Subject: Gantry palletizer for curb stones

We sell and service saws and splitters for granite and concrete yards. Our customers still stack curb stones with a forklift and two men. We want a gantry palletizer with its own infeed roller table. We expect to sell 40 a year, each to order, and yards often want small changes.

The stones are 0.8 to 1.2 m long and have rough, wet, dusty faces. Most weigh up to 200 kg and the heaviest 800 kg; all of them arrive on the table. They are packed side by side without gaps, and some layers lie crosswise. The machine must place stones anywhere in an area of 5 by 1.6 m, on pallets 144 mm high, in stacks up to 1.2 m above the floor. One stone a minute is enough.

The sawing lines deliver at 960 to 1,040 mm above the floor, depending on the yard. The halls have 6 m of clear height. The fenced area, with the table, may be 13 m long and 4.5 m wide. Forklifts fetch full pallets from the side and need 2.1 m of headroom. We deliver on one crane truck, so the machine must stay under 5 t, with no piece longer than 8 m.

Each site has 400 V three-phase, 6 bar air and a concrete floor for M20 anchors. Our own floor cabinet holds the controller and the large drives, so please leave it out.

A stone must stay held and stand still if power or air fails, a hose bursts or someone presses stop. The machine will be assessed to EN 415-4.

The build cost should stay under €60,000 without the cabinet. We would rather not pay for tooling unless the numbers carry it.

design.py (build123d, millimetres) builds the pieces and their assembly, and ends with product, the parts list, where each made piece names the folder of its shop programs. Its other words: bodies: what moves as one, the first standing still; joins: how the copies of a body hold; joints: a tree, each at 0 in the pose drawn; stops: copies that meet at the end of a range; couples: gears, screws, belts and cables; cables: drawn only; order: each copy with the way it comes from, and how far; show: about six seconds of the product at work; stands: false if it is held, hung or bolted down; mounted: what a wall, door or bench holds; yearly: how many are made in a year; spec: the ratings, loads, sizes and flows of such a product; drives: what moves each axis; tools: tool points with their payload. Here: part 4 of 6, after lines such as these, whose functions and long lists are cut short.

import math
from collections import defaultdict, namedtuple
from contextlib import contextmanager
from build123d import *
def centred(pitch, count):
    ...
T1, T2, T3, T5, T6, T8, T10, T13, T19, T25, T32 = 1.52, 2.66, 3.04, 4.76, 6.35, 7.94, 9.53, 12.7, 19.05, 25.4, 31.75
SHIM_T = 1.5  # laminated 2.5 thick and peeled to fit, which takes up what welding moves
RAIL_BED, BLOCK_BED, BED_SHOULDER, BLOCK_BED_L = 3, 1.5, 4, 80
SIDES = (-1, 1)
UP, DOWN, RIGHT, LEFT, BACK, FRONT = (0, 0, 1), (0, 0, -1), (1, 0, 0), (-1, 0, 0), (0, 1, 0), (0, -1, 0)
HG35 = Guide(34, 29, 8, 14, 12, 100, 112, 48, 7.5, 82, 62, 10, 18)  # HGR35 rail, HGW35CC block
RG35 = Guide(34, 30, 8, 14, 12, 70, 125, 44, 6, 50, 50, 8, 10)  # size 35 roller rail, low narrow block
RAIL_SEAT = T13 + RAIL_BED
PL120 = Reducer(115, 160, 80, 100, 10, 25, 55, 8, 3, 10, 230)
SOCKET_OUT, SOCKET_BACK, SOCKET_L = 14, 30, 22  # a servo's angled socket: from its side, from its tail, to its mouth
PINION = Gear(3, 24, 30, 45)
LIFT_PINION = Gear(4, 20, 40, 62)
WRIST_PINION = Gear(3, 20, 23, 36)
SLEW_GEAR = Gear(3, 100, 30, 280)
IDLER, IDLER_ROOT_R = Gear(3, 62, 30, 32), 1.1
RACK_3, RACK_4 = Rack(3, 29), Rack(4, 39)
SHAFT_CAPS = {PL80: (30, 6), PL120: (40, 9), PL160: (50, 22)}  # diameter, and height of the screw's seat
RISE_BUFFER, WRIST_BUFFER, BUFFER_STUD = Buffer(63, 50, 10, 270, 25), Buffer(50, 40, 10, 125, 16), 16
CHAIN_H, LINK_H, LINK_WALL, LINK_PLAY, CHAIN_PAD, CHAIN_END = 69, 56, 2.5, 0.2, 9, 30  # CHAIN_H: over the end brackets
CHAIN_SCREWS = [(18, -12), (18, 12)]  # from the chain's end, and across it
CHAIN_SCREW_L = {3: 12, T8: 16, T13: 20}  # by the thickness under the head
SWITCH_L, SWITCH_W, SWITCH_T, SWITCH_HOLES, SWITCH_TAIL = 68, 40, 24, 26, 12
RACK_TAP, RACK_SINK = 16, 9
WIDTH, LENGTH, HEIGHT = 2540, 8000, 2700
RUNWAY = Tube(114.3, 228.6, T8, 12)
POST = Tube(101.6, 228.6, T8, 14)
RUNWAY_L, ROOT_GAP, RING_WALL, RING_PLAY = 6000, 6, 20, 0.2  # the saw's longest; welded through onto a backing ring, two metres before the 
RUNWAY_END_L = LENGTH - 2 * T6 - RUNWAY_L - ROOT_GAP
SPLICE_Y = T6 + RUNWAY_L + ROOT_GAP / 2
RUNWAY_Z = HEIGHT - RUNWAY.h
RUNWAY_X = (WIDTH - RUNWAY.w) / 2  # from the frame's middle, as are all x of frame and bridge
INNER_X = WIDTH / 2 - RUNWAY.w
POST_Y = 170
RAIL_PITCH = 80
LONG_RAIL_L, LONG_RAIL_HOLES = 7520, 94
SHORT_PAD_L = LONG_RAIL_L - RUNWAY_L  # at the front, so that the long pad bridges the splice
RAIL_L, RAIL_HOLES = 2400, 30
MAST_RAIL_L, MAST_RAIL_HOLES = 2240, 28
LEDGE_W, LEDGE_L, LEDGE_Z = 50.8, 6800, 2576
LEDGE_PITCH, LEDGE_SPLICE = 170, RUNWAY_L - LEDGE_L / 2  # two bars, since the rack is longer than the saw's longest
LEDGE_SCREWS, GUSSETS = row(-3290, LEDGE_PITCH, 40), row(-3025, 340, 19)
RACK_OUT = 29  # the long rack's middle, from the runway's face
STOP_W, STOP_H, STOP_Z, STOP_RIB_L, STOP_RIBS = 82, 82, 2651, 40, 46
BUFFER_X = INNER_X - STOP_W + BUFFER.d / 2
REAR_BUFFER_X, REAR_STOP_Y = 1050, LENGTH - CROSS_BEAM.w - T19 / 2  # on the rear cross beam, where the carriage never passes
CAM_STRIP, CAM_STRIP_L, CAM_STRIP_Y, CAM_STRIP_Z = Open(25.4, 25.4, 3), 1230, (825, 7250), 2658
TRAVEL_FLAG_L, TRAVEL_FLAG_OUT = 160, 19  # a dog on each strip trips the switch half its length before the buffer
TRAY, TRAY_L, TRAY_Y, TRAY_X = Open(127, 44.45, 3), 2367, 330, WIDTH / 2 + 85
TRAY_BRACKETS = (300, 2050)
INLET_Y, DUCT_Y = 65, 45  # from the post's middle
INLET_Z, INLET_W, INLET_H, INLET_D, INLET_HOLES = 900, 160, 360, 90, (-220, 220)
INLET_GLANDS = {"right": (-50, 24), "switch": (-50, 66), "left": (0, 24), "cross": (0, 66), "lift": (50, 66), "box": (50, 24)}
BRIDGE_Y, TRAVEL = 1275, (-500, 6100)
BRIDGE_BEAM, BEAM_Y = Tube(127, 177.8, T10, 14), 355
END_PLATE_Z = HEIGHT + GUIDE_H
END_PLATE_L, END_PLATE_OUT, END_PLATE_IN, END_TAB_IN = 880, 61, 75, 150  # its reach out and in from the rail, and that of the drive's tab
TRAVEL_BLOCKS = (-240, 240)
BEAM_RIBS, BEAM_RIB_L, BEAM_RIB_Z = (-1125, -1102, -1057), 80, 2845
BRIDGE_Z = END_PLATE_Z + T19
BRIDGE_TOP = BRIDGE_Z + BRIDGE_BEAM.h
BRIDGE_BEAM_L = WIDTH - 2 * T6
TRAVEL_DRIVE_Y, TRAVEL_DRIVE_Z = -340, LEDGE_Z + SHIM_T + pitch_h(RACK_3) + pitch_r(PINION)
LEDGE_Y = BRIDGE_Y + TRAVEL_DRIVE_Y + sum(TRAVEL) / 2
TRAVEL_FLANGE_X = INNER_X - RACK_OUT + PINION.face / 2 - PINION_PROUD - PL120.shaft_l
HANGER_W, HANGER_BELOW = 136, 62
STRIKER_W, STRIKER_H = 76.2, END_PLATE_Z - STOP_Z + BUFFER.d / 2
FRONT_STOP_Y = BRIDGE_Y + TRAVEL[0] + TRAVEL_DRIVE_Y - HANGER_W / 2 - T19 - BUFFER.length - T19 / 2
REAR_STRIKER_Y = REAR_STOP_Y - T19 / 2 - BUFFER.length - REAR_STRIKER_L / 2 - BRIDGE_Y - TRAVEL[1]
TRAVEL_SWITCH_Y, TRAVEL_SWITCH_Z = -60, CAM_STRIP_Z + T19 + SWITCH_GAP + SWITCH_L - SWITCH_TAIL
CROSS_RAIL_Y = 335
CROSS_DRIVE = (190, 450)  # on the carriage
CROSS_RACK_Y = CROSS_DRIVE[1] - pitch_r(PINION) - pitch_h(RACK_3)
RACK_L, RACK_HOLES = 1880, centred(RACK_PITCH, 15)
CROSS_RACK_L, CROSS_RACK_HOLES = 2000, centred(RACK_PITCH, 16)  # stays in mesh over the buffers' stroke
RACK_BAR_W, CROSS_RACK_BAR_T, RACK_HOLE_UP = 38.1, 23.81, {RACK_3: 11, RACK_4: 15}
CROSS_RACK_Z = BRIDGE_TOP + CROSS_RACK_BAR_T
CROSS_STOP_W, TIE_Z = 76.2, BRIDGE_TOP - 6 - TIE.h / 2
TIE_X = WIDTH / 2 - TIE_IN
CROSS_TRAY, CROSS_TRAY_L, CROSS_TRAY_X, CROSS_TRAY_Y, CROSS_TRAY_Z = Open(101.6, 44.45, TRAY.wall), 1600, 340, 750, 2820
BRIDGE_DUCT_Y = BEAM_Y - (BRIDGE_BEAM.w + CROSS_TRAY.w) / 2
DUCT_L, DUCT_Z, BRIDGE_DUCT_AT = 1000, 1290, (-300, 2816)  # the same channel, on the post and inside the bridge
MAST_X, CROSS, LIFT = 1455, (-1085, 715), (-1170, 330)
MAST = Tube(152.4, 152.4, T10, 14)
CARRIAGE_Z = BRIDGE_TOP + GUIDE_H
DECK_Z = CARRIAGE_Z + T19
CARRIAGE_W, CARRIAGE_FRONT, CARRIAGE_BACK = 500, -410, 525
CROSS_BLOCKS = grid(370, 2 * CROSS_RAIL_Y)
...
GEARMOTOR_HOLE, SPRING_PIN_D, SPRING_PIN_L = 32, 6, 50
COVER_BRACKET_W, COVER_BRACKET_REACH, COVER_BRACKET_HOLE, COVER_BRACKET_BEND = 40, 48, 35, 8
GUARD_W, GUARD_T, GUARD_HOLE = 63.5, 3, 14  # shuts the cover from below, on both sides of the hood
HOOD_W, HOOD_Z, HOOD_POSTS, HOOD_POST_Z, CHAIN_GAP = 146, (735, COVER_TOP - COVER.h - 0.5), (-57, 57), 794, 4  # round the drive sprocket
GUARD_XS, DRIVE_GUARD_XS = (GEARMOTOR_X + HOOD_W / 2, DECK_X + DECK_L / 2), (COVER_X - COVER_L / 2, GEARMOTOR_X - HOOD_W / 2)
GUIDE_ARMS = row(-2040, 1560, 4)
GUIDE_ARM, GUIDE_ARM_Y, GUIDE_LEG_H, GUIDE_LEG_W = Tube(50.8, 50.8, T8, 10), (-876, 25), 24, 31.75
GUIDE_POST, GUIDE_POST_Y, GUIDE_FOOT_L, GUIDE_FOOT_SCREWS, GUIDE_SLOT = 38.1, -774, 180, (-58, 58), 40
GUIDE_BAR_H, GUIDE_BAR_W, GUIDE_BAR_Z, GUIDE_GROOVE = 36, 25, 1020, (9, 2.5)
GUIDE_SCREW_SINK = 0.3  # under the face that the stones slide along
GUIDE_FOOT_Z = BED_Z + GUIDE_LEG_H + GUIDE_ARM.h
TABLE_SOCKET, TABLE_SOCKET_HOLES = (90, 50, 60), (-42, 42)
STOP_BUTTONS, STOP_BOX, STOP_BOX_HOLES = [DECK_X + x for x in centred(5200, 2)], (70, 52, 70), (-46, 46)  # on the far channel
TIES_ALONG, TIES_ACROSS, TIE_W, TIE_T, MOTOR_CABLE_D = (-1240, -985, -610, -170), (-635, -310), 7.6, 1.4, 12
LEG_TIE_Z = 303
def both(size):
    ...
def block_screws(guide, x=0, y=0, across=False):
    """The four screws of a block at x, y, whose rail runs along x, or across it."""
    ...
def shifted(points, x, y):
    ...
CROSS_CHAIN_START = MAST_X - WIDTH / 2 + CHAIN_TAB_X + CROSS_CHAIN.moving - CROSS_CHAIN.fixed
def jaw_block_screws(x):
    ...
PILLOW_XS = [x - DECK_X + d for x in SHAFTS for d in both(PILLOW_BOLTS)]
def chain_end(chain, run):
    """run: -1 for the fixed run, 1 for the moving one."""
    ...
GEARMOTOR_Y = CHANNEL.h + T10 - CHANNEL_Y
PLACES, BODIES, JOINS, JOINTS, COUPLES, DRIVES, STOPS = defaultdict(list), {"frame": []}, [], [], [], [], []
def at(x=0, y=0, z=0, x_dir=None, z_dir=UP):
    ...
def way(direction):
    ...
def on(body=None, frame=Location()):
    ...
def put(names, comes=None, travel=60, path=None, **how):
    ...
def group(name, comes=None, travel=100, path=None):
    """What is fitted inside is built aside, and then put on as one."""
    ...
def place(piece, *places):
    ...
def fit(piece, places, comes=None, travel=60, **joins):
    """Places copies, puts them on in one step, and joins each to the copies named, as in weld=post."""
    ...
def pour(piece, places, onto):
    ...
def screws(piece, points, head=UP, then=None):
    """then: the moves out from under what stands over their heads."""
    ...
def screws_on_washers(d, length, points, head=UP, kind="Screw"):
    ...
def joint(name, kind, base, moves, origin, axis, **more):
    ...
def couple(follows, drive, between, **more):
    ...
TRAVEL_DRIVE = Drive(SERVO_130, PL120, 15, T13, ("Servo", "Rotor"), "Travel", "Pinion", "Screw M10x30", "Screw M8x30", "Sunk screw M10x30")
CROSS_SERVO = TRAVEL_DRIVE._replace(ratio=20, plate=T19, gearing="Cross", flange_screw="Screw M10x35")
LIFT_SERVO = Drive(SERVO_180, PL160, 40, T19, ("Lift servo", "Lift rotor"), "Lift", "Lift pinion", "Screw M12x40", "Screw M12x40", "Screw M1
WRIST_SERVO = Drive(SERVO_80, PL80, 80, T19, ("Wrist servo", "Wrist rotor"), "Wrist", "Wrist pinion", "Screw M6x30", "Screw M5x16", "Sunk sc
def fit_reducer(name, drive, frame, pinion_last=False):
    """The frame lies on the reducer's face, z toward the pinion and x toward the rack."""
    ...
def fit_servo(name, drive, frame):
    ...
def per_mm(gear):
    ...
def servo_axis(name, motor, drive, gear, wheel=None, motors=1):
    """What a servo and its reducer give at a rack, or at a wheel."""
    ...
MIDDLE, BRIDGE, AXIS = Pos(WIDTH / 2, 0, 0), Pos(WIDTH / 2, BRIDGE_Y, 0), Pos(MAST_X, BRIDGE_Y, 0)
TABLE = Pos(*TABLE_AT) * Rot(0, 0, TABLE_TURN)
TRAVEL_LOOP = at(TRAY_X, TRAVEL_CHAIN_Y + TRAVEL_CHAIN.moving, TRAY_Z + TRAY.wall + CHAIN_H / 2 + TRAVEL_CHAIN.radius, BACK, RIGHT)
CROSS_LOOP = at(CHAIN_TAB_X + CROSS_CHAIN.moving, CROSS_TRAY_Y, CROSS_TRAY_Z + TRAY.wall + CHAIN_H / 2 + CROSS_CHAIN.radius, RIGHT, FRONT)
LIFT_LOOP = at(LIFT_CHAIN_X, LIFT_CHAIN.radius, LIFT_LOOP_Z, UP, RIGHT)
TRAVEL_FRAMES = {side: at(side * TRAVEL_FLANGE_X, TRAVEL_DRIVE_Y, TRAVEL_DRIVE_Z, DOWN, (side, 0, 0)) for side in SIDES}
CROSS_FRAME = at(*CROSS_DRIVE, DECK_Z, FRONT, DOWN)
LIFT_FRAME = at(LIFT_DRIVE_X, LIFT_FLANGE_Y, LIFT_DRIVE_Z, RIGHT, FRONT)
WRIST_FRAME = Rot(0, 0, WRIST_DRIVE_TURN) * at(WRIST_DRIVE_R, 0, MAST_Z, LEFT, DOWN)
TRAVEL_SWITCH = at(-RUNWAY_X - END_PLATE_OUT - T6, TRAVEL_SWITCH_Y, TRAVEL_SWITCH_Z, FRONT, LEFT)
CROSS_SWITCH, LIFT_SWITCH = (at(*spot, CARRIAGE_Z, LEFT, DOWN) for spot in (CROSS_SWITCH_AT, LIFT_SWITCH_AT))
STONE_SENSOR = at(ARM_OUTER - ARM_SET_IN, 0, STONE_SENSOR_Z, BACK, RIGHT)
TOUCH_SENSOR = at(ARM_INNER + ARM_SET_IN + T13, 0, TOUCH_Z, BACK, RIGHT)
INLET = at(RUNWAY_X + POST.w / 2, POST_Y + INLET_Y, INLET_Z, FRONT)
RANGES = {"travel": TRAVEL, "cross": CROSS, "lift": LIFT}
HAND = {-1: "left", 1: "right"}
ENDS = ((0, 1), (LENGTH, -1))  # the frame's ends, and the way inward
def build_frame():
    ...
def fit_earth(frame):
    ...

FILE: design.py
def build_runway(side):
    x, inner, inward_x = side * RUNWAY_X, side * INNER_X, (-side, 0, 0)
    z = HEIGHT - RUNWAY.h / 2
    front = fit("Runway", at(x, T6 + RUNWAY_L / 2, z, BACK))
    ring = fit("Backing ring", at(x, SPLICE_Y, z, RIGHT, BACK), BACK, weld=front)
    rear = fit("Runway end", at(x, LENGTH - T6 - RUNWAY_END_L / 2, z, BACK), BACK, weld=ring)

    def tube(y):
        return front if y < SPLICE_Y else rear

    for end, inward in ENDS:
        fit("Runway cap", at(x, end, z, RIGHT, (0, inward, 0)), (0, -inward, 0), weld=tube(end))
        fit("Seat plate", at(x, end + inward * POST_Y, RUNWAY_Z - T19), DOWN, weld=tube(end))
        fit("Corner pad", at(inner - side * T19 / 2, end, HEIGHT, (0, inward, 0), (inward, 0, 0)), inward_x, weld=tube(end))
    pad = fit("Long rail pad", at(x, (LENGTH + SHORT_PAD_L) / 2, HEIGHT, BACK), UP, weld=front + rear)
    fit("Short rail pad", at(x, (LENGTH - RUNWAY_L) / 2, HEIGHT, BACK), UP, weld=front + pad)
    ledge = fit("Rack ledge", at(inner - side * LEDGE_W / 2, LEDGE_Y + (RUNWAY_L - LEDGE_L) / 2, LEDGE_Z - T13, (0, side, 0)), inward_x, weld=front + rear)
    ledge_end = fit("Ledge end", at(inner - side * LEDGE_W / 2, LEDGE_Y + RUNWAY_L / 2, LEDGE_Z - T13, (0, side, 0)), inward_x, weld=rear + ledge)
    gussets = fit("Ledge gusset", [at(inner, LEDGE_Y + y, LEDGE_Z - T13, inward_x, (0, -side, 0)) for y in GUSSETS], DOWN)
    for gusset, y in zip(gussets, GUSSETS):
        JOINS.extend([gusset, name, "weld"] for name in tube(LEDGE_Y + y) + (ledge if y < LEDGE_SPLICE else ledge_end))
    stop = fit("Travel stop", at(inner, FRONT_STOP_Y, STOP_Z, inward_x, BACK), inward_x, weld=front)
    fit("Stop rib", [at(inner, FRONT_STOP_Y - T19 / 2, STOP_Z + up, inward_x, (0, 0, side)) for up in both(STOP_RIBS)], inward_x, 120, weld=front + stop)
    if side < 0:
        for y, end in zip(CAM_STRIP_Y, TRAVEL):
            strip = fit("Cam strip", at(-WIDTH / 2, y, CAM_STRIP_Z, DOWN, BACK), LEFT, weld=tube(y))
            fit("Travel flag", at(-WIDTH / 2 - TRAVEL_FLAG_OUT, BRIDGE_Y + TRAVEL_SWITCH_Y + end, CAM_STRIP_Z, BACK), UP, weld=strip)
        return
    for piece, start in (("Front tray", TRAY_Y), ("Rear tray", TRAY_Y + TRAY_L + 1), ("Rear tray", TRAY_Y + 2 * (TRAY_L + 1))):
        brackets = [name for y in TRAY_BRACKETS for name in fit("Tray bracket", at(WIDTH / 2, start + y, TRAY_Z, RIGHT, FRONT), RIGHT, weld=tube(start + y))]
        fit(piece, at(TRAY_X, start, TRAY_Z, BACK), UP, weld=brackets)


def fit_rail(piece, guide, xs, screw, seat):
    pour(piece + " bed", [at(z=-RAIL_BED)], seat)
    fit(piece, at(), UP)
    screws(screw, [(x, 0, guide.rail_h - guide.sink_depth) for x in xs])


def build_long_guides():
    """Rails, racks, buffers and the bridge's four blocks."""
    for k, side in enumerate(SIDES, 1):
        with on(frame=at(side * RUNWAY_X, LENGTH / 2, HEIGHT + RAIL_SEAT, BACK)):
            fit_rail("Long rail", HG35, centred(RAIL_PITCH, LONG_RAIL_HOLES), "Screw M8x30", [f"Long rail pad-{k}"])
            with on("bridge"):
                fit("Guide block", [at(BRIDGE_Y + y - LENGTH / 2) for y in TRAVEL_BLOCKS], LEFT, BRIDGE_Y + 100)
        x = side * (INNER_X - RACK_OUT)
        fit("Long rack shim", at(x, LEDGE_Y, LEDGE_Z, BACK), (-side, 0, 0), 100)
        fit("Long rack", at(x, LEDGE_Y, LEDGE_Z + SHIM_T, BACK), (-side, 0, 0), 100)
        screws_on_washers(8, 25, [(x, LEDGE_Y + y, LEDGE_Z - T13) for y in LEDGE_SCREWS], DOWN)
        for end, out, y in zip(SIDES, (BUFFER_X, REAR_BUFFER_X), (FRONT_STOP_Y, REAR_STOP_Y)):
            fit("Buffer", at(side * out, y - end * T19 / 2, STOP_Z, z_dir=(0, -end, 0)), (0, -end, 0), BUFFER_STUD + 1)

def build_bridge():
    z = BRIDGE_Z + BRIDGE_BEAM.h / 2
    with group("bridge", UP):
        front = fit("Bridge beam", at(0, -BEAM_Y, z))
        plates = [fit("End plate", at(side * RUNWAY_X, 0, END_PLATE_Z + T19 / 2, (-side, 0, 0), (0, 0, -side)), DOWN, weld=front) for side in SIDES]
        rear = fit("Bridge beam", at(0, BEAM_Y, z), UP, weld=sum(plates, []))
        for side, plate in zip(SIDES, plates):
            fit("End rib", at(side * RUNWAY_X, 0, BRIDGE_Z, BACK), (side, 0, 0), 120, weld=front + rear + plate)
            tie = fit("Bridge tie", at(side * TIE_X, 0, TIE_Z, BACK), (side, 0, 0), 120, weld=front + rear)
            fit("Cross stop", at(side * CROSS_STOP_X, 0, TIE_Z, z_dir=(side, 0, 0)), (-side, 0, 0), weld=tie)
            for tube, y in ((front, -BEAM_Y), (rear, BEAM_Y)):
                fit("Bridge cap", at(side * BRIDGE_BEAM_L / 2, y, z, BACK, (side, 0, 0)), (side, 0, 0), weld=tube)
            hanger = fit("Drive hanger", at(side * (TRAVEL_FLANGE_X + T13), TRAVEL_DRIVE_Y, TRAVEL_DRIVE_Z, (0, -side, 0), (-side, 0, 0)), DOWN, weld=plate)
            fit("Striker", at(side * BUFFER_X, TRAVEL_DRIVE_Y - HANGER_W / 2, END_PLATE_Z - STRIKER_H / 2, UP, FRONT), DOWN, 200, weld=plate + hanger)
            fit("Rear striker", at(side * REAR_BUFFER_X, REAR_STRIKER_Y, END_PLATE_Z - STRIKER_H), DOWN, 200, weld=rear)
        pads = [fit("Rail pad", at(0, side * CROSS_RAIL_Y, BRIDGE_TOP), UP, weld=tube) for side, tube in zip(SIDES, (front, rear))]
        fit("Beam rib", [at(x, -BEAM_Y - BRIDGE_BEAM.w / 2, BEAM_RIB_Z, UP, FRONT) for x in BEAM_RIBS], FRONT, weld=front)
        fit("Cross rack bar", at(CROSS_DRIVE[0], CROSS_RACK_Y + RACK_HOLE_UP[RACK_3], BRIDGE_TOP), UP, weld=rear)
        fit("Cross flag", [at(MAST_X - WIDTH / 2 + end, BRIDGE_BEAM.w / 2 - BEAM_Y, CROSS_FLAG_Z, RIGHT, BACK) for end in CROSS], BACK, weld=front)
        brackets = fit("Cross tray bracket", [at(CROSS_TRAY_X + x, BEAM_Y + BRIDGE_BEAM.w / 2, CROSS_TRAY_Z, BACK, RIGHT) for x in centred(450, 3)], BACK, weld=rear)
        fit("Cross tray", at(CROSS_TRAY_X - CROSS_TRAY_L / 2, CROSS_TRAY_Y, CROSS_TRAY_Z), UP, weld=brackets)
        fit("Cable duct", at(BRIDGE_DUCT_AT[0], BRIDGE_DUCT_Y, BRIDGE_DUCT_AT[1]), FRONT, weld=rear)
        fit("Tow arm", at(sum(TOW_ARM_X) / 2, TRAVEL_CHAIN_Y + CHAIN_SCREWS[0][0], BRIDGE_Z), UP, weld=plates[1])
        fit("Switch plate", at(-RUNWAY_X - END_PLATE_OUT - T6, TRAVEL_SWITCH_Y, TRAVEL_SWITCH_Z, BACK, RIGHT), LEFT, weld=plates[0])
        pinions = {side: fit_reducer("travel " + HAND[side], TRAVEL_DRIVE, frame) for side, frame in TRAVEL_FRAMES.items()}
    for side, plate in zip(SIDES, plates):
        pour("Block bed", [at(side * RUNWAY_X, y, END_PLATE_Z, BACK, DOWN) for y in TRAVEL_BLOCKS], plate)
        screws("Bolt M10x35", [(x, y, BRIDGE_Z) for b in TRAVEL_BLOCKS for x, y in block_screws(HG35, side * RUNWAY_X, b, across=True)],
               then=[(0, 0, T32), (side * 250, 0, 0)])
    joint("travel", "slide", "frame", "bridge", (0, 0, END_PLATE_Z), BACK, range=TRAVEL)
    for k, side in enumerate(SIDES):
        name = "travel " + HAND[side]
        motor = fit_servo(name, TRAVEL_DRIVE, TRAVEL_FRAMES[side])
        couple(name + " pinion", "travel", [*pinions[side], f"Long rack-{k + 1}"], ratio=-side * per_mm(PINION))
    servo_axis("travel", motor, TRAVEL_DRIVE, PINION, motors=2)
    STOPS.extend({"joint": "travel", "at": end, "between": pair} for end, pair in zip(TRAVEL, (["Striker-1", "Buffer-1"], ["Rear striker-1", "Buffer-2"])))
    fit_sensor("Axis switch", TRAVEL_SWITCH)
    for side, pad in zip(SIDES, pads):
        with on(frame=at(0, side * CROSS_RAIL_Y, BRIDGE_TOP + RAIL_SEAT)):
            fit_rail("Rail", HG35, centred(RAIL_PITCH, RAIL_HOLES), "Screw M8x30", pad)
    fit("Cross rack", at(CROSS_DRIVE[0], CROSS_RACK_Y, CROSS_RACK_Z), UP)
    screws("Screw M8x30", [(CROSS_DRIVE[0] + x, CROSS_RACK_Y + RACK_HOLE_UP[RACK_3], CROSS_RACK_Z + RACK_3.side - RACK_SINK) for x in CROSS_RACK_HOLES])
    with on("carriage"):
        fit("Guide block", [at(MAST_X - WIDTH / 2 + x, y, BRIDGE_TOP + RAIL_SEAT) for x, y in CROSS_BLOCKS], RIGHT, RAIL_L / 2 + 100)
    for k, (side, end) in enumerate(zip(SIDES, CROSS), 1):
        stop = fit("Buffer", at(side * CROSS_STOP_X, 0, TIE_Z, z_dir=(-side, 0, 0)), (-side, 0, 0), BUFFER_STUD + 1)
        STOPS.append({"joint": "cross", "at": end, "between": [f"Cheek-{k}", *stop]})


def fit_sensor(piece, frame, comes=UP, travel=20):
    with on(frame=frame):
        fit(piece, at(), comes, travel)
        screws("Screw M5x30", [(x, 0, SWITCH_T) for x in both(SWITCH_HOLES)])


def build_carriage():
    with group("carriage", UP, CARRIAGE_Z - CHEEK_Z0 + 20):
        plate = fit("Carriage plate", at(z=CARRIAGE_Z))
        cheeks = []
        for side in SIDES:
            cheek = fit("Cheek", at(side * (CHEEK_X + T19 / 2), 0, CHEEK_Z0, UP, LEFT), DOWN, CHEEK_Z1 - CARRIAGE_Z + 10, weld=plate)
            fit("Cheek rib", at(side * (CHEEK_X + T19), 0, DECK_Z, (side, 0, 0), (0, -side, 0)), UP, weld=plate + cheek)
            cheeks += cheek
        fit("Cheek web", [at(0, y, CARRIAGE_Z, RIGHT, FRONT) for y in CHEEK_WEBS], DOWN, CARRIAGE_Z - CHEEK_Z0, weld=plate + cheeks)
        fit("Drop plate", at(z=CHEEK_Z1), UP, weld=["Cheek-1", "Cheek rib-1"])
        fit("Buffer seat", at(BUFFER_SEAT_X, RISE_BUFFER_Y, CHEEK_Z0 - T19), DOWN, weld=["Cheek-1"])
        fit("Box bar", [at(BOX_X + x, BOX_Y, DECK_Z, BACK) for x, _ in BOX_SCREWS[::2]], UP, weld=plate)
        fit("Chain stand", at(LIFT_CHAIN_X, 2 * LIFT_CHAIN.radius + CHAIN_H / 2, DECK_Z, LEFT, BACK), UP, weld=plate)
        x = CHAIN_TAB_X + CHAIN_SCREWS[0][0]
        post = fit("Chain post", at(x, CHAIN_TAB_Y[0] + CHAIN_POST_T / 2, DECK_Z), UP, weld=plate)
        fit("Chain tab", at(x, sum(CHAIN_TAB_Y) / 2, CHAIN_TAB_Z, BACK), UP, weld=post)
        fit("Small grommet", at(*WIRE_HOLE_AT, DECK_Z), UP, press=plate)
        fit_sensor("Axis switch", CROSS_SWITCH)
        fit_sensor("Axis switch", LIFT_SWITCH, BACK, SWITCH_L)
        pinion = fit_reducer("cross", CROSS_SERVO, CROSS_FRAME)
    pour("Block bed", [at(x, y, CARRIAGE_Z, z_dir=DOWN) for x, y in CROSS_BLOCKS], plate)
    screws("Screw M10x35", [(x, y, DECK_Z) for spot in CROSS_BLOCKS for x, y in block_screws(HG35, *spot)])
    joint("cross", "slide", "bridge", "carriage", (0, 0, CARRIAGE_Z), RIGHT, range=CROSS)
    motor = fit_servo("cross", CROSS_SERVO, CROSS_FRAME)
    couple("cross pinion", "cross", [*pinion, "Cross rack-1"], ratio=per_mm(PINION))
    servo_axis("cross", motor, CROSS_SERVO, PINION)


def build_mast():
    rack_screw_x = LIFT_RACK_X - RACK_HOLE_UP[RACK_4]
    with group("mast", DOWN, MAST_TOP - CHEEK_Z0 + 5):
        tube = fit("Mast", at(z=MAST_Z))
        foot = fit("Mast foot", at(z=FOOT_Z), DOWN, weld=tube)
        fit("Mast cap", at(z=MAST_TOP - T19), UP, weld=tube)
        stop = fit("Mast stop", at(-MAST.w / 2, 0, MAST_Z, LEFT, BACK), LEFT, 120, weld=tube + foot)
        landing = fit("Landing plate", at(-(MAST.w + LANDING_W) / 2, LANDING_Y, MAST_STOP_TOP, BACK), LEFT, 120, weld=stop + tube)
        for side, end in zip(SIDES, WRIST):
            with on(frame=Rot(0, 0, end) * at(WRIST_STOP_R, side * (T19 / 2 + WRIST_BUFFER.length), FOOT_Z, DOWN, (0, side, 0))):
                fit("Wrist stop", at(WRIST_STOP_H / 2), RIGHT, weld=foot)
                stop = fit("Wrist buffer", at(SLEW_H / 2, z_dir=DOWN), DOWN, BUFFER_STUD + 1)
            STOPS.append({"joint": "wrist", "at": end, "between": ["Wrist lug-1", *stop]})
        pads = [fit("Mast pad", at(side * MAST.w / 2, 0, LIFT_RAIL_Z, UP, (side, 0, 0)), (side, 0, 0), 120, weld=tube) for side in SIDES]
        fit("Lift rack bar", at(rack_screw_x + LIFT_BAR_OFFSET, MAST.h / 2, LIFT_RACK_Z, UP, BACK), BACK, weld=tube)
        fit("Mast flag", [at(FLAG_X, MAST.h / 2, CARRIAGE_Z - SWITCH_T / 2 - end, UP, BACK) for end in LIFT], BACK, weld=tube)
        fit("Lift rack", at(LIFT_RACK_X, LIFT_RACK_Y, LIFT_RACK_Z, DOWN, BACK), BACK)
        screws("Screw M8x40", [(rack_screw_x, LIFT_RACK_Y + RACK_4.side - RACK_SINK, LIFT_RACK_Z + z) for z in RACK_HOLES], BACK)
        for side, pad in zip(SIDES, pads):
            with on(frame=at(side * (MAST.w / 2 + RAIL_SEAT), 0, LIFT_RAIL_Z, UP, (side, 0, 0))):
                fit_rail("Mast rail", HG35, centred(RAIL_PITCH, MAST_RAIL_HOLES), "Screw M8x30", pad)
                with on("carriage"):
                    fit("Guide block", [at(z - LIFT_RAIL_Z) for z in LIFT_BLOCKS], RIGHT, MAST_RAIL_L)
    joint("lift", "slide", "carriage", "mast", (0, 0, CARRIAGE_Z), UP, range=LIFT)
    with on("carriage"):
        for k, side in enumerate(SIDES, 1):
            pour("Block bed", [at(side * CHEEK_X, 0, z, UP, (-side, 0, 0)) for z in LIFT_BLOCKS], [f"Cheek-{k}"])
            heads = [at(side * (CHEEK_X + T19), y, z, z_dir=(side, 0, 0)) for b in LIFT_BLOCKS for z, y in block_screws(HG35, b)]
            fit("Bolt M10x35", heads, (side, 0, 0), CARRIAGE_W)
        stop = place("Rise buffer", at(RISE_BUFFER_X, RISE_BUFFER_Y, CHEEK_Z0 - T19, z_dir=DOWN))
        put(stop, path=[(0, 0, -BUFFER_STUD - 1), (-CARRIAGE_W, 0, 0)])
        STOPS.append({"joint": "lift", "at": LIFT[1], "between": landing + stop})
        fit_chain("cross", CROSS_CHAIN, "bridge", "carriage", (TRAY.wall, T13), CROSS_LOOP)
        with group("lift drive", path=[(-10, 0, 0), (0, 0, 700)]):
            foot = fit("Lift drive foot", at(LIFT_DRIVE_X, LIFT_FLANGE_Y, DECK_Z))
            upright = fit("Lift drive plate", at(LIFT_DRIVE_X, LIFT_FLANGE_Y - T19, LIFT_DRIVE_Z, LEFT, BACK), UP, weld=foot)
            fit("Lift drive rib", [at(LIFT_DRIVE_X + x, LIFT_FLANGE_Y, DECK_Z + T13, BACK, RIGHT) for x in both(LIFT_RIBS)], UP, weld=foot + upright)
            tie = fit("Pedestal tie", at(LIFT_DRIVE_X, PEDESTAL_Y + PEDESTAL_TIE_L / 2, DECK_Z + T13, BACK), UP, weld=foot + upright)
            fit("Lift pedestal", at(LIFT_DRIVE_X, PEDESTAL_Y - T19, LIFT_DRIVE_Z, LEFT, BACK), UP, weld=foot + tie)
            pinion = fit_reducer("lift", LIFT_SERVO, LIFT_FRAME)
        screws_on_washers(12, 30, [(x, y, DECK_Z + T13) for x, y in shifted(LIFT_FOOT_SCREWS, LIFT_DRIVE_X, LIFT_FLANGE_Y)])
        motor = fit_servo("lift", LIFT_SERVO, LIFT_FRAME)
        fit("Booster", at(*BOOSTER_AT, DECK_Z), UP, 400)
        fit("Screw M10x45", [at(x, y, DECK_Z + BOOSTER_BASE_T) for x, y in shifted(BOOSTER_SCREWS, *BOOSTER_AT)], UP, BOOSTER_H)
        fit("Grease pump", at(*PUMP_AT, DECK_Z), UP)
        screws("Screw M6x16", [(PUMP_AT[0], PUMP_AT[1] + y, DECK_Z + 4) for y in PUMP_HOLES])
    couple("lift pinion", "lift", [*pinion, "Lift rack-1"], ratio=per_mm(LIFT_PINION))
    servo_axis("lift", motor, LIFT_SERVO, LIFT_PINION)
    with group("chain arm", UP):
        arm = fit("Chain arm", at(z=MAST_TOP))
        sides = [fit("Chain arm side", at(0, y, TROUGH_Z, RIGHT, FRONT), UP, weld=arm) for y in both(CHAIN_ARM.w - CHAIN_ARM.wall)]
        fit("Chain lug", at(LIFT_CHAIN_X, CHAIN_H / 2, LIFT_CHAIN_TOP, LEFT, BACK), UP, weld=sides[1])
        stop = fit("Drop buffer", at(DROP_BUFFER_X, 0, MAST_TOP, z_dir=DOWN), DOWN, BUFFER_STUD + 1)
    STOPS.append({"joint": "lift", "at": LIFT[0], "between": [*stop, "Drop plate-1"]})
    screws("Screw M12x50", [(x, y, TROUGH_Z) for x, y in CHAIN_ARM_SCREWS])
    fit("Large grommet", at(CAP_HOLE_X, 0, TROUGH_Z), UP, press=arm)
    fit("Small grommet", at(-MAST.w / 2, MAST_CABLE_HOLE[0], MAST_Z + MAST_CABLE_HOLE[1], z_dir=LEFT), LEFT, 120, press=tube)


def fit_chain(axis, chain, fixed, moving, grips, frame, rolling=(("loop", 0.5),)):
    """grips: the thickness that each end is screwed to.
    rolling: the lengths that the moving end draws along, each with its share of the stroke on the one before,
    or, if that is negative, on the moving end."""
    piece = axis.capitalize() + " chain"
    with on(fixed, frame):
        lengths, base = place(piece, at()), fixed
        for part, share in rolling:
            name = f"{axis} chain {part}"
            with on(name):
                lengths += place(f"{piece} {part}", at())
            joint(name, "slide", base if share > 0 else moving, name, (0, 0, 0), RIGHT, range=sorted(end * share for end in RANGES[axis]))
            COUPLES.append({"follows": name, "drive": axis, "ratio": share, "cable": True})
            base = name
        with on(moving):
            put(lengths + place(piece + " end", at()), in_place="opened")  # clipped together round its cables
        for body, grip, side in zip((fixed, moving), grips, SIDES):
            end, y = chain_end(chain, side)
            with on(body):
                screws(f"Screw M6x{CHAIN_SCREW_L[grip]}", [(end + x, y - CHAIN_H / 2 - grip, z) for x, z in CHAIN_SCREWS], FRONT)


def build_wrist():
    with on("mast"):
        inner = place("Slewing inner", at(z=SLEW_Z))
        pinion = fit_reducer("wrist", WRIST_SERVO, WRIST_FRAME, pinion_last=True)
        motor = fit_servo("wrist", WRIST_SERVO, WRIST_FRAME)
    outer = place("Slewing outer", at(z=SLEW_Z))
    put(inner + outer, DOWN)
    with on("mast"):
        screws("Screw M10x50", [(x, y, SLEW_Z + SLEW_STEP + SLEW_SINK) for x, y in SLEW_INNER], DOWN)
    with group("flange", DOWN):
        flange = fit("Gripper flange", at(z=FLANGE_Z))
        fit("Wrist lug", at(WRIST_STOP_R, 0, SLEW_Z), UP, weld=flange)
    screws("Screw M12x40", [(x, y, FLANGE_Z) for x, y in SLEW_OUTER], DOWN)
    rotor = place("Union rotor", at(z=FOOT_Z))
    with on("mast"):
        put(place("Rotary union", at(z=FOOT_Z)) + rotor, DOWN, 100)
        screws("Screw M5x80", [(x, y, FOOT_Z - UNION_L) for x, y in UNION_SCREWS], DOWN)
    screws("Screw M6x16", [(0, UNION_ARM_Y, FLANGE_Z - UNION_ARM_T)], DOWN)
    fit("Valve", at(*VALVE_AT, FLANGE_Z), DOWN)
    screws("Screw M5x40", [(VALVE_AT[0] + x, VALVE_AT[1], FLANGE_Z - VALVE_SIZE[2]) for x in VALVE_HOLES], DOWN)
    joint("wrist", "hinge", "mast", "gripper", (0, 0, SLEW_Z), UP, range=WRIST)
    couple("wrist pinion", "wrist", pinion + outer, ratio=SLEW_GEAR.teeth / WRIST_PINION.teeth)
    servo_axis("wrist", motor, WRIST_SERVO, WRIST_PINION, SLEW_GEAR)
    with on(frame=Pos(0, 0, GRIP_Z)), group("gripper", DOWN):
        build_gripper()
    screws("Screw M16x45", [(side * RISER_X, y, SLEW_Z) for side in SIDES for y in RISER_SCREWS])


HALVES = {"right": Location(), "left": Rot(0, 0, 180)}  # each jaw with its cylinder and rack is the other one turned round


def build_gripper():
    bottom = fit("Beam bottom", at(z=-GRIP_TOP))
    fit("Idler boss", at(z=-WEB_H / 2), UP, weld=bottom)
    webs = [fit("Beam web", at(0, side * WEB_Y, 0, RIGHT, (0, -side, 0)), UP, weld=bottom) for side in (1, -1)]
    with group("beam top", UP):
        top = fit("Beam top", at(z=WEB_H / 2), weld=sum(webs, []))
        fit("Idler boss", at(z=WEB_H / 2, z_dir=DOWN), DOWN, weld=top)
    fit("Riser", [at(side * RISER_X, 0, GRIP_TOP) for side in SIDES], UP, weld=top)
    for half, web in zip(HALVES.values(), webs):
        with on(frame=half):
            fit("Cylinder bracket", [at(x, 0, 0, BACK, RIGHT) for x in (CYLINDER_X, CYLINDER_TAIL - T19)], BACK, weld=web + top + bottom)
    with on("idler"), group("idler", BACK, 170):
        idler = fit("Idler", at(z=IDLER.face / 2, z_dir=DOWN))
        fit("Idler bush", at(z=-IDLER.face / 2 - BUSH_FLANGE_T), DOWN, press=idler)
    fit("Idler axle", at(z=-GRIP_TOP), DOWN, AXLE_L + 5)
    fit("Pinion cap", at(z=GRIP_TOP), UP, 15)
    screws("Sunk screw M10x30", [(0, 0, GRIP_TOP + SHAFT_CAPS[PL120][1])])
    joint("idler", "hinge", "gripper", "idler", (0, 0, 0), UP)
    for hand, half in HALVES.items():
        with on(frame=half):
            build_jaw(hand, top)
    racks = []
    for hand, half in HALVES.items():
        with on("jaw " + hand, half):
            fit("Rack shim", at(SHIM_X, -SLEEVE_Y, 0, RIGHT, FRONT), FRONT, 20)
            racks += place("Jaw rack", at(0, -JAW_RACK_Y))
            put(racks[-1:], path=[(0, -2 * IDLER.module - 1, 0), (GRIP_L / 2 + 40, 0, 0)])
            screws("Screw M12x45", [(x, -JAW_RACK_Y, 0) for x in JAW_RACK_SCREWS], FRONT)
        with on(frame=half):
            fit("Rack guide", at(0, -GRIP_W / 2, 0, UP, FRONT), FRONT)
            screws("Screw M6x75", [(0, -RACK_GUIDE_OUT, z) for z in both(WEB_H + T13)], FRONT)
    for hand, half in HALVES.items():
        with on(frame=half):
            fit_cylinder(hand)
    couple("idler", "jaws", [*idler, racks[0]], ratio=-per_mm(IDLER))
    couple("left jaw", "idler", [racks[1], *idler], ratio=-1 / per_mm(IDLER))
    force = round(AIR_BAR / 10 * BOOST * math.pi / 4 * (CYLINDER_BORE ** 2 - PISTON_ROD_D ** 2), -2)
    # The left jaw has its own cylinder of the same force, and the racks only keep the two in step
    DRIVES.append({"joint": "jaws", "by": ["Cylinder-1", "Piston-1"], "rated": force, "peak": force, "speed": 100})


def build_jaw(hand, beam_top):
    name = "jaws" if hand == "right" else "left jaw"
    for y in both(2 * JAW_RAIL_Y):
        with on(frame=at(JAW_RAIL_X, y, GRIP_TOP + RAIL_BED)):
            fit_rail("Jaw rail", RG35, JAW_RAIL_HOLES, "Screw M8x35", beam_top)
    with on("jaw " + hand):
        fit("Jaw block", [at(x, y, GRIP_TOP + RAIL_BED) for x in JAW_BLOCKS for y in both(2 * JAW_RAIL_Y)], RIGHT, STROKE)
        with group("jaw " + hand, RIGHT, STROKE):
            floor = fit("Sleeve bottom", at(SLEEVE_X, 0, ARM_TOP))
            plain = fit("Sleeve side", at(SLEEVE_X, SLEEVE_Y, 0, RIGHT, FRONT), UP, weld=floor)
            tapped = fit("Sleeve rack side", at(SLEEVE_X, T13 - SLEEVE_Y, 0, RIGHT, FRONT), UP, weld=floor)
            top = fit("Sleeve top", at(SLEEVE_X, 0, SLEEVE_TOP), UP, weld=plain + tapped)
            lug = fit("Push lug", at(LUG_X, CYLINDER_Y, 0, BACK, RIGHT), BACK, weld=plain + floor)
            fit("Lug rib", [at(LUG_X, SLEEVE_Y, z, BACK) for z in (LUG_RIB_Z, -LUG_RIB_Z - T13)], LEFT, weld=plain + lug)
            sides = fit("Arm side", [at(0, y, 0, RIGHT, FRONT) for y in (ARM_W / 2, T13 - ARM_W / 2)], DOWN, weld=floor)
            fit("Arm face", at(ARM_INNER + ARM_SET_IN, 0, PAD_Z, BACK, RIGHT), LEFT, 80, weld=sides + floor)
            fit("Arm back", at(ARM_OUTER - ARM_SET_IN - T13, 0, STONE_SENSOR_Z, BACK, RIGHT), RIGHT, 80, weld=sides + floor)
            with group("pad " + hand, LEFT, 20):
                holder = fit("Pad holder", at(OPENING / 2 + PAD_T, 0, PAD_Z, z_dir=RIGHT))
                fit("Pad", at(OPENING / 2, 0, PAD_Z, z_dir=RIGHT), LEFT, overmould=holder)
            fit("Screw M8x30", [at(ARM_INNER + ARM_SET_IN + T13, y, PAD_Z + z, z_dir=RIGHT) for y, z in PAD_SCREWS], RIGHT, 120)
            with on(frame=TOUCH_SENSOR):
                fit("Touch sensor", at(), UP, 120)
                fit("Touch sensor nut", at(z=-T13, z_dir=DOWN), DOWN, 10)
            if hand == "left":
                fit_sensor("Stone sensor", STONE_SENSOR)
        pour("Jaw block bed", [at(x, 0, SLEEVE_TOP, z_dir=DOWN) for x in JAW_BLOCKS], top)
        screws_on_washers(8, 30, [(x, y, SLEEVE_TOP + T19) for b in JAW_BLOCKS for x, y in jaw_block_screws(b)])
    joint(name, "slide", "gripper", "jaw " + hand, (SLEEVE_X, 0, 0), LEFT, range=(0, STROKE))

def fit_cylinder(hand):
    spot = at(CYLINDER_X, CYLINDER_Y, 0, UP, RIGHT)
    with group("cylinder " + hand, BACK, 120):
        barrel = place("Cylinder", spot)
        with on("jaw " + hand):
            piston = place("Piston", spot)
            put(barrel + piston)
            fit("Push rod", at(PUSH_ROD_X + PUSH_ROD_L / 2, CYLINDER_Y, 0, z_dir=LEFT), RIGHT, ROD_STUD + 1)
    fit("Cylinder shim", at(CYLINDER_TAIL, CYLINDER_Y, 0, UP, RIGHT), BACK, 120)
    for x, head in ((CYLINDER_X + T19, RIGHT), (CYLINDER_TAIL - T19, LEFT)):
        screws("Screw M10x35", [(x, CYLINDER_Y + y, z) for y, z in CYLINDER_HOLES], head)
    with on("jaw " + hand):
        head = LUG_X - ROD_FLOAT + ROD_BUSH_L
        fit("Rod washer", at(PUSH_ROD_X + PUSH_ROD_L, CYLINDER_Y, 0, z_dir=RIGHT), BACK)
        fit("Spherical washer", at(LUG_X + T19, CYLINDER_Y, 0, z_dir=RIGHT), RIGHT)
        fit("Rod bush", at(head, CYLINDER_Y, 0, z_dir=LEFT), RIGHT)
        screws("Bolt M20x80", [(head, CYLINDER_Y, 0)], RIGHT)
    STOPS.extend({"joint": "jaws" if hand == "right" else "left jaw", "at": end, "between": piston + barrel} for end in (0, STROKE))


BOX = Pos(BOX_X, BOX_Y, BOX_Z + BOX_H / 2)
PANEL = at(0, BOX_D / 2 - T1 - PANEL_POST_L - T5, 0, RIGHT, FRONT)  # the mounting panel's face
DOOR = at(0, -BOX_D / 2 - DOOR_GAP - T2, 0, RIGHT, FRONT)  # the door's face
HINGE_AT = (-(DOOR_W + HINGE_D) / 2 - LOCK_BITE - 1, -BOX_D / 2 - HINGE_OUT)


def build_box():
    with group("box", UP):
        shell = fit("Box shell", at())
        fit("Panel post", [at(x, BOX_D / 2 - T1, z, z_dir=FRONT) for x, z in PANEL_SCREWS], FRONT, weld=shell)
        lids = fit("Box floor", at(z=-BOX_H / 2), DOWN, weld=shell) + fit("Box roof", at(z=BOX_H / 2 - T1), UP, weld=shell)
        front = fit("Box front", at(0, T1 - BOX_D / 2, 0, RIGHT, FRONT), FRONT, weld=shell + lids)
        eyes = fit("Hinge eye", [at(*HINGE_AT, side * (HINGE_Z + HINGE_PLAY[side] + HINGE_L / 2)) for side in SIDES], FRONT, weld=front)
        fit("Gland", [at(x, BOX_D / 2, z, z_dir=BACK) for x, z in GLANDS], BACK, PANEL_THREAD + 1)
        for x, z in GLANDS:
            put(place("Gland nut", at(x, BOX_D / 2 - T1, z, z_dir=FRONT)), path=[(0, -2 * PANEL_POST_L, 0), (-x, 0, -z), (0, -BOX_D, 0)])
    screws("Screw M6x12", [(x, y, T1 - BOX_H / 2) for x, y in BOX_SCREWS], then=[(0, 0, BOX_RIM), (0, -2 * BOX_D, 0)])
    with on(frame=PANEL):
        with group("panel", UP, BOX_D):
            fit("Mounting panel", at(z=-T5))
            rails = fit("Din rail", [at(DIN_X, z) for z in DIN_ZS], UP)
            screws("Screw M4x6", [(DIN_X + x, z, 1) for x in DIN_HOLES for z in DIN_ZS])
            fit("Wrist amplifier", at(*AMPLIFIER_AT), UP)
            screws("Screw M4x8", [(AMPLIFIER_AT[0], AMPLIFIER_AT[1] + z, 4) for z in AMPLIFIER_HOLES])
            fit_earth(at(*EARTH_AT))
            for name, (*_, rail, x) in MODULES.items():
                fit(name, at(DIN_X + x, DIN_ZS[rail]), UP, 20, snap=[rails[rail]])
        screws("Screw M6x12", [(x, z, 0) for x, z in PANEL_SCREWS])
    with on("door"), group("door", path=[(-LOCK_BITE - 0.5, 0, 0), (0, -80, 0)]):
        door = fit("Box door", DOOR * Pos(0, 0, -T2))
        fit("Hinge socket", [at(*HINGE_AT, side * (HINGE_Z - HINGE_L / 2)) for side in SIDES], FRONT, weld=door)
        with on(frame=DOOR):
            fit("Door seal", at(z=-T2 - SEAL_T), DOWN, glue=door)
            fit("Lamp", at(*LAMP_AT), UP)
            fit("Lamp nut", at(*LAMP_AT, -T2, z_dir=DOWN), DOWN)
            lock = place("Lock", at(*LOCK_AT))
            with on("lock"):
                put(lock + place("Lock spindle", at(*LOCK_AT)), UP)
            fit("Lock nut", at(*LOCK_AT, -T2, z_dir=DOWN), DOWN)
            with on("lock"):
                fit("Lock cam", at(*LOCK_AT), DOWN)
                screws("Screw M4x8", [(*LOCK_AT, -PANEL_THREAD - 4.1)], DOWN)
    for side, eye in zip(SIDES, eyes):  # the door lies between the two eyes, and can't be lifted off
        fit("Hinge pin", at(*HINGE_AT, side * (HINGE_Z + HINGE_PLAY[side]) - HINGE_L), (0, 0, side), 2 * HINGE_L + 1, press=[eye])
    joint("door", "hinge", "carriage", "door", (*HINGE_AT, 0), DOWN, range=(0, 260), after={"lock": 90}, holds_by="hand")
    with on(frame=DOOR):
        joint("lock", "hinge", "door", "lock", (*LOCK_AT, 0), UP, range=(0, 90), holds_by=["Lock-1", "Lock spindle-1"])


def fit_mitre_gearbox(shaft):
    case = place("Mitre gearbox", at())
    with on("line shaft"):
        stub = place("Mitre stub", at(z_dir=RIGHT))
    with on(shaft):
        hub = place("Mitre hub", at(x_dir=UP, z_dir=BACK))
        put(case + hub + stub, BACK, SPAN / 2)
        screws("Set screw M8x10", [(0, y, WORM_D / 2 + 10) for y in both(2 * MITRE_SET_SCREW)])
    return hub + stub


def fit_line_shaft():
    """It drops in while the couplings are pushed back on the gearboxes' stubs."""
    ends = [end * (LEG_X - MITRE_STUB) for end in SIDES]
    couplings = [fit("Coupling", at(x, x_dir=UP, z_dir=RIGHT), (-end, 0, 0))[0] for end, x in zip(SIDES, ends)]
    put(place("Line shaft", at(z_dir=RIGHT)), UP, aside={name: way((end * COUPLING_L / 2, 0, 0)) for end, name in zip(SIDES, couplings)})
    screws("Set screw M8x10", [(x + d, 0, WORM_D / 2 + 10) for x in ends for d in COUPLING_SCREWS])
    joint("line shaft", "hinge", "frame", "line shaft", (0, 0, 0), RIGHT)


def build_table_base():
    z = BASE_TOP - BASE_BEAM.h / 2
    with group("table base", UP):
        legs = {}
        for end in SIDES:
            with group("trestle " + HAND[end], (end, 0, 0)):
                tube = fit("Base end", at(end * (BASE_L - BASE_BEAM.w) / 2, 0, z, BACK))
                for side in SIDES:
                    x, y = end * LEG_X, side * SPAN / 2
                    legs[end, side] = fit("Table leg", at(x, y, T6), (0, side, 0), weld=tube)
                    fit("Leg sole", at(x, y), DOWN, weld=legs[end, side])
                    fit("Leg cap", at(x, y, BASE_TOP - T13), UP, weld=legs[end, side])
                fit("Mitre plate", at(end * LEG_X + WORM_X, 0, BASE_TOP), UP, weld=tube)
            if end < 0:
                beams = fit("Base side", [at(0, side * SPAN / 2, z, (-side, 0, 0)) for side in SIDES], RIGHT)
            JOINS.extend([tube, *legs[end, side], "weld"] for tube, side in zip(beams, SIDES))
    mitres = {}
    for end in SIDES:
        name = "jack shaft " + HAND[end]
        with on(frame=Pos(end * LEG_X, 0, BASE_TOP)):
            with group("jacks " + HAND[end], UP, JACK_LIFT + 30):
                with on(name):
                    fit("Jack shaft", at(WORM_X, 0, WORM_Z, z_dir=BACK))
                with on(frame=at(WORM_X, 0, WORM_Z, (-end, 0, 0))):
                    mitres[end] = fit_mitre_gearbox(name)
                for side in SIDES:
                    y = side * (SPAN / 2 - WORM_L)
                    with on(name):
                        fit("Coupling", at(WORM_X, y, WORM_Z, UP, BACK), (0, side, 0))
                        worm = place("Jack worm", at(WORM_X, side * SPAN / 2, WORM_Z, z_dir=BACK))
                    housing = place("Jack", at(0, side * SPAN / 2))
                    with on("deck"):
                        screw = place("Jack screw", at(0, side * SPAN / 2))
                    put(housing + worm + screw, (0, side, 0))
                    with on(name):
                        screws("Set screw M8x10", [(WORM_X, y + d, WORM_Z + WORM_D / 2 + 10) for d in COUPLING_SCREWS])
            screws("Screw M10x25", [(x, side * SPAN / 2 + y, JACK_BASE_T) for side in SIDES for x, y in JACK_BOLTS])
            screws("Screw M8x20", [(WORM_X + x, y, T13 + MITRE_FOOT_T) for x, y in MITRE_SCREWS])
            joint(name, "hinge", "frame", name, (WORM_X, 0, WORM_Z), BACK)
    with on("line shaft", Pos(WORM_X, 0, BASE_TOP + WORM_Z)):
        fit_line_shaft()
    couple("jack shaft right", "table height", worm + screw, ratio=360 * JACK_RATIO / JACK_LEAD, unit=True)
    couple("line shaft", "jack shaft right", mitres[1][::-1], ratio=-1, unit=True)
    couple("jack shaft left", "line shaft", mitres[-1], ratio=-1, unit=True)
    joint("table height", "slide", "frame", "deck", (0, 0, BASE_TOP), UP, range=(0, JACK_LIFT), holds_by=housing + screw)
    STOPS.extend({"joint": "table height", "at": end, "between": screw + housing} for end in (0, JACK_LIFT))
    with on(frame=at(0, (BASE_BEAM.w - SPAN) / 2, z)):
        fit("Table socket", at(), BACK)
        screws("Screw M6x12", [(0, 4, h) for h in TABLE_SOCKET_HOLES], BACK)
    ties = [at(x, -SPAN / 2, z) for x in TIES_ALONG] + [at((BASE_BEAM.w - BASE_L) / 2, y, z, FRONT) for y in TIES_ACROSS]
    ties = place("Cable tie", *ties)
    put(ties, in_place="tied")
    JOINS.extend([tie, "Base side-1" if k < len(TIES_ALONG) else "Base end-1", "tie"] for k, tie in enumerate(ties))
    tie = place("Leg tie", at(-LEG_X, -SPAN / 2, LEG_TIE_Z))
    put(tie, in_place="tied")
    JOINS.append([*tie, *legs[-1, -1], "tie"])


def build_deck():
    z = CHANNEL_Z + CHANNEL.w / 2
    with group("deck", UP):
        near = fit("Near channel", at(DECK_X, -CHANNEL_Y, z, RIGHT, BACK))
        bearers = fit("Bearer", [at(x, 0, BED_Z - MIDDLE_RAIL.h - BEARER.h / 2, BACK) for x in BEARERS], BACK, weld=near)
        far = fit("Far channel", at(DECK_X, CHANNEL_Y, z, LEFT, FRONT), BACK, weld=bearers)
        middle = fit("Middle rail", at(DECK_X, 0, BED_Z, z_dir=DOWN), UP, weld=bearers)
        for side, channel in zip(SIDES, (near, far)):
            fit("Jack pad", [at(end * LEG_X, side * SPAN / 2, CHANNEL_Z - T13) for end in SIDES], DOWN, weld=channel)
        fit("Gearmotor plate", at(GEARMOTOR_X, GEARMOTOR_Y, GEARMOTOR_Z, RIGHT, FRONT), BACK, weld=near)
        fit("Cover bracket", [at(x + COVER_BRACKET_W / 2, COVER_Y + COVER_HOLE_IN + COVER_BRACKET_HOLE, COVER_TOP - COVER.wall, LEFT) for x in COVER_SCREWS], UP, weld=near)
        fit("Chain guard", at(sum(GUARD_XS) / 2, -CHANNEL_Y - GUARD_W / 2, COVER_TOP - COVER.h), FRONT, weld=near)
        fit("Drive guard", at(GEARMOTOR_X, -CHANNEL_Y, COVER_TOP - COVER.h), FRONT, weld=near)
        fit("Hood post", [at(GEARMOTOR_X + x, -CHANNEL_Y, HOOD_POST_Z, z_dir=FRONT) for x in HOOD_POSTS], FRONT, weld=near)
        for x in GUIDE_ARMS:
            legs = [name for y, rail in ((-SPAN / 2 - 3, near), (0, middle))
                    for name in fit("Guide leg", at(x, y - GUIDE_LEG_W / 2, BED_Z + GUIDE_LEG_H / 2, UP, BACK), UP, weld=rail)]
            fit("Guide arm", at(x, sum(GUIDE_ARM_Y) / 2, GUIDE_FOOT_Z - GUIDE_ARM.h / 2, BACK), UP, weld=legs)
    heads = [at(end * LEG_X + x, side * SPAN / 2 + y, CHANNEL_Z) for end in SIDES for side in SIDES for x, y in JACK_HEAD_BOLTS]
    fit("Screw M8x25", heads, UP, 300)


def fit_sprocket():
    sprocket = fit("Sprocket", at(), DOWN, SPROCKET_L + 5)
    fit("Spring pin", at(SPRING_PIN_L / 2, 0, SPROCKET_PIN, z_dir=LEFT), RIGHT, SPRING_PIN_L + 5, press=sprocket)
    return sprocket


def build_rollers():
    case = place("Gearmotor", at(GEARMOTOR_X, GEARMOTOR_Y, GEARMOTOR_Z))
    with on("roller drive", at(GEARMOTOR_X, SHAFT_Y[0], GEARMOTOR_Z, UP, BACK)):
        output = place("Gearmotor shaft", at())
        put(case + output, UP, GEARMOTOR_Y - SHAFT_Y[0] + 5)
    screws("Screw M8x20", [(GEARMOTOR_X + x, GEARMOTOR_Y + 10, GEARMOTOR_Z + z) for x, z in GEARMOTOR_BOLTS], BACK)
    with on("roller drive", at(GEARMOTOR_X, SHAFT_Y[0], GEARMOTOR_Z, UP, BACK)):
        sprockets, names = fit("Drive sprocket", at(), DOWN, SPROCKET_L + 5), ["rollers"]
        fit("Set screw M8x10", at(-OUTPUT_D / 2 - 10, 0, SPROCKET_PIN, z_dir=LEFT), LEFT)
        joint("rollers", "hinge", "deck", "roller drive", (0, 0, 0), UP)
    DRIVES.append({"joint": "rollers", "by": case + output, "rated": 125, "peak": 250, "speed": 168})
    bearings = ((-SPAN / 2, UP), (0, UP), (SPAN / 2, DOWN))  # place, and the way of the collar along the shaft
    for k, x in enumerate(SHAFTS, 1):
        name = f"roller {k}"
        with on(name, at(x, SHAFT_Y[0], SHAFT_Z, UP, BACK)):
            with group(name, RIGHT):
                shaft = fit("Roller shaft", at(x_dir=FRONT))
                for y, collar in sorted(bearings, key=lambda b: abs(b[0])):
                    comes = DOWN if y < 0 else UP
                    if y:
                        fit("Roller", [at(z=r - SHAFT_Y[0]) for r in ROLLERS if r * y > 0], comes, SPAN / 2 + 100, press=shaft)
                    insert = place("Bearing insert", at(z=y - SHAFT_Y[0], z_dir=collar))
                    with on("deck"):
                        put(insert + place("Pillow block", at(-PILLOW_H, 0, y - SHAFT_Y[0], BACK, RIGHT)), comes, SPAN / 2 + 120 - abs(y))
                screws("Set screw M6x6", [(SHAFT_D / 2 + 6, 0, y - SHAFT_Y[0] + collar[2] * INSERT_SCREW) for y, collar in bearings], RIGHT)
                sprockets += fit_sprocket()
            joint(name, "hinge", "deck", name, (0, 0, 0), UP)
        names.append(name)
    screws_on_washers(12, 35, [(DECK_X + x, y, BED_Z + PILLOW_FOOT) for x in PILLOW_XS for y, _ in bearings], kind="Bolt")
    rows = [SHAFT_Y[0] + y for y in SPROCKET_ROWS]
    chains = place("Drive chain", at(SHAFTS[0], rows[1], SHAFT_Z, (GEARMOTOR_X - SHAFTS[0], 0, GEARMOTOR_Z - SHAFT_Z), BACK))
    chains += place("Roller chain", *[at(x, rows[k % 2], SHAFT_Z, RIGHT, BACK) for k, x in enumerate(SHAFTS[:-1])])
    put(chains, in_place="opened")
    for k, chain in enumerate(chains):
        couple(names[k + 1], names[k], [sprockets[k + 1], sprockets[k]], belt=chain)


def build_table_fittings():
    with group("hood", FRONT):
        floor = fit("Hood floor", at(GEARMOTOR_X, -CHANNEL_Y, HOOD_Z[0]))
        fit("Hood", at(GEARMOTOR_X, -CHANNEL_Y, HOOD_Z[0] + T1), UP, weld=floor)
    screws("Button screw M6x8", [(GEARMOTOR_X + x, COVER_Y, HOOD_POST_Z) for x in HOOD_POSTS], FRONT)
    fit("Stop button", [at(x, CHANNEL_Y, CHANNEL_Z + CHANNEL.w / 2) for x in STOP_BUTTONS], BACK)
    screws("Screw M6x12", [(x + d, CHANNEL_Y + 4, CHANNEL_Z + CHANNEL.w / 2) for x in STOP_BUTTONS for d in STOP_BOX_HOLES], BACK)
    fit("Chain cover", at(COVER_X, COVER_Y, COVER_TOP, LEFT, DOWN), FRONT, 100)
    screws("Button screw M6x8", [(x, COVER_Y + COVER_HOLE_IN, COVER_TOP) for x in COVER_SCREWS])
    for x in GUIDE_ARMS:
        with group(f"guide post {x}", UP):
            foot = fit("Guide foot", at(x, GUIDE_POST_Y, GUIDE_FOOT_Z, BACK))
            fit("Guide post", at(x, GUIDE_POST_Y, GUIDE_FOOT_Z + T6), UP, weld=foot)
    screws_on_washers(8, 16, [(x, GUIDE_POST_Y + y, GUIDE_FOOT_Z + T6) for x in GUIDE_ARMS for y in GUIDE_FOOT_SCREWS])
    face = GUIDE_POST_Y + GUIDE_POST / 2
    fit("Guide bar", at(0, face + GUIDE_BAR_W / 2, GUIDE_BAR_Z), BACK)
    screws("Sunk screw M6x35", [(x, face + GUIDE_BAR_W - GUIDE_SCREW_SINK, GUIDE_BAR_Z) for x in GUIDE_ARMS], BACK)


def build_all():
    with on("frame", MIDDLE):
        build_frame()
        build_long_guides()
    with on("bridge", BRIDGE):
        build_bridge()
        fit_chain("travel", TRAVEL_CHAIN, "frame", "bridge", (TRAY.wall, T13), TRAVEL_LOOP)
    with on("carriage", AXIS):
        build_carriage()
        with on("mast"):
            build_mast()
        with on("gripper"):
            build_wrist()
        fit_chain("lift", LIFT_CHAIN, "carriage", "mast", (T8, T8), LIFT_LOOP, rolling=(("loop", 0.5), ("upper", 1 / 6), ("lower", -1 / 6)))
        with on(frame=BOX):
            build_box()
    with on("frame", TABLE):
        build_table_base()
        with on("deck"):
            build_deck()
            build_rollers()
            build_table_fittings()


build_all()


# ================================================================ Cables and hoses
CABLES = []
BLACK_CABLE, RED_HOSE = "black rubber", "#e8452c rubber"
GRIPPER = AXIS * Pos(0, 0, GRIP_Z)
LANE_Z = TRAY_Z + TRAY.wall + CHAIN_H / 2
POST_FACE = RUNWAY_X + POST.w / 2


def via(body, frame, *corners, radius=None):
    return [(body, (frame * Pos(*corner)).position, radius) for corner in corners]


def cable(d, finish, *runs):
    """Lays a cable through the corners of its runs, and rounds each one."""
    corners = sum(runs, [])
    ways = [(b[1] - a[1]).normalized() for a, b in zip(corners, corners[1:])]
    through = [(*corners[0][:2], ways[0])]
    for (body, corner, radius), before, after in zip(corners[1:], ways, ways[1:]):
        r, half = radius or 3.3 * d, math.radians(before.get_angle(after)) / 2
        if half < 0.05:
            through.append((body, corner, (before + after).normalized()))
            continue
        crown = corner + (after - before).normalized() * r * (1 / math.cos(half) - 1)
        for spot, heading in ((corner - before * r * math.tan(half), before), (crown, (before + after).normalized()), (corner + after * r * math.tan(half), after)):
            if (spot - through[-1][1]).length > 1:
                through.append((body, spot, heading))
    through.append((*corners[-1][:2], ways[-1]))
    CABLES.append({"d": d, "finish": finish, "through": [[body, [round(v, 2) for v in p], [round(v, 4) for v in heading]] for body, p, heading in through]})


def through_chain(axis, chain, fixed, moving, frame, lane, out=0):
    r = chain.radius + out
    links = via("lift chain upper", frame, (-70, r, lane)) + via("lift chain lower", frame, (-130, r, lane)) if axis == "lift" else []
    return (via(fixed, frame, (40 - chain.fixed, -r, lane)) + via(axis + " chain loop", frame, (r, -r, lane), (r, r, lane), radius=r)
            + links + via(moving, frame, (12 - chain.moving, r, lane)))


def into_servo(body, frame, drive, lead):
    s = drive.servo
    x, z = -s.flange / 2 - SOCKET_OUT, SOCKET_BACK + SOCKET_L - s.length - drive.reducer.length
    return via(body, frame, (x, 0, z + lead), (x, 0, z))


def into_sensor(body, frame, lead):
    return via(body, frame, (0, SWITCH_TAIL + lead, SWITCH_T / 2), (0, SWITCH_TAIL, SWITCH_T / 2))


def up_the_post(gland, lane, out=0):
    x, y = POST_FACE + 20 + out, POST_Y + DUCT_Y - lane
    return (via("frame", MIDDLE * INLET, *[(*INLET_GLANDS[gland], INLET_H / 2 + GLAND_H + z) for z in (0, 40)])
            + via("frame", MIDDLE, (x, y, DUCT_Z - 25), (x, y, DUCT_Z + DUCT_L + 35)))


def onto_the_bridge(lane, out=0):
    """Along the tray, through the travel chain, and in between the bridge's beams."""
    x, z = TRAY_X + lane, LANE_Z + 2 * TRAVEL_CHAIN.radius + out
    y, inside = TRAVEL_CHAIN_Y - 80 - lane, INNER_X + 5 - lane
    return (via("frame", MIDDLE, (x, TRAY_Y - 70, LANE_Z - out))
            + through_chain("travel", TRAVEL_CHAIN, "frame", "bridge", BRIDGE * TRAVEL_LOOP, lane, out)
            + via("bridge", BRIDGE, (x, y, z), (inside, y, z), (inside, BRIDGE_DUCT_Y - lane, z)))


def onto_the_carriage(lane):
    """Along the bridge's duct, under the rear beam, and through the cross chain."""
    z, inner = LANE_Z + 2 * TRAVEL_CHAIN.radius, lane - 13
    x, under = CROSS_CHAIN_START - 130 - inner, BRIDGE_Z - 18
    return (onto_the_bridge(lane)
            + via("bridge", BRIDGE, (BRIDGE_DUCT_AT[0] - 40, BRIDGE_DUCT_Y - lane, z), (x, BRIDGE_DUCT_Y - lane - 30, under), (x, BEAM_Y + 90, under),
                  (x, CROSS_TRAY_Y + inner, CROSS_TRAY_Z + TRAY.wall + CHAIN_H / 2))
            + through_chain("cross", CROSS_CHAIN, "bridge", "carriage", AXIS * CROSS_LOOP, -inner))


def off_the_cross_chain(lane, x):
    return via("carriage", AXIS, (x, CROSS_TRAY_Y + lane - 13, CROSS_CHAIN_Z))


LIFT_LANES = {  # across and outward in the chain; x, y in the mast's cap; height in the trough
    "oil": (-13, 0, 42, 0, 21), "open": (5.5, 6, 25, -18, 10), "signal": (5.5, -6, 25, 18, 10), "motor": (18, 0, 38, -19, 23)}


def down_the_mast(line, below=60, radius=None):
    lane, out, x, y, z = LIFT_LANES[line]
    z += TROUGH_Z
    return (via("carriage", AXIS, (LIFT_CHAIN_X + lane, 2 * LIFT_CHAIN.radius + out, LIFT_CHAIN_BOTTOM - below), radius=radius)
            + through_chain("lift", LIFT_CHAIN, "carriage", "mast", AXIS * LIFT_LOOP, lane, out)[:-1 if radius else None]
            + via("mast", AXIS, (LIFT_CHAIN_X + lane, y, z), (x, y, z), (x, y, MAST_Z + 500), radius=radius))


def from_the_booster(port, x):
    y, z = BOOSTER_AT[1] + BOOSTER_PORTS[port], DECK_Z + BOOSTER_PORT_Z
    return via("carriage", AXIS, (BOOSTER_AT[0] + BOOSTER_PORT_X, y, z), (x, y, z))
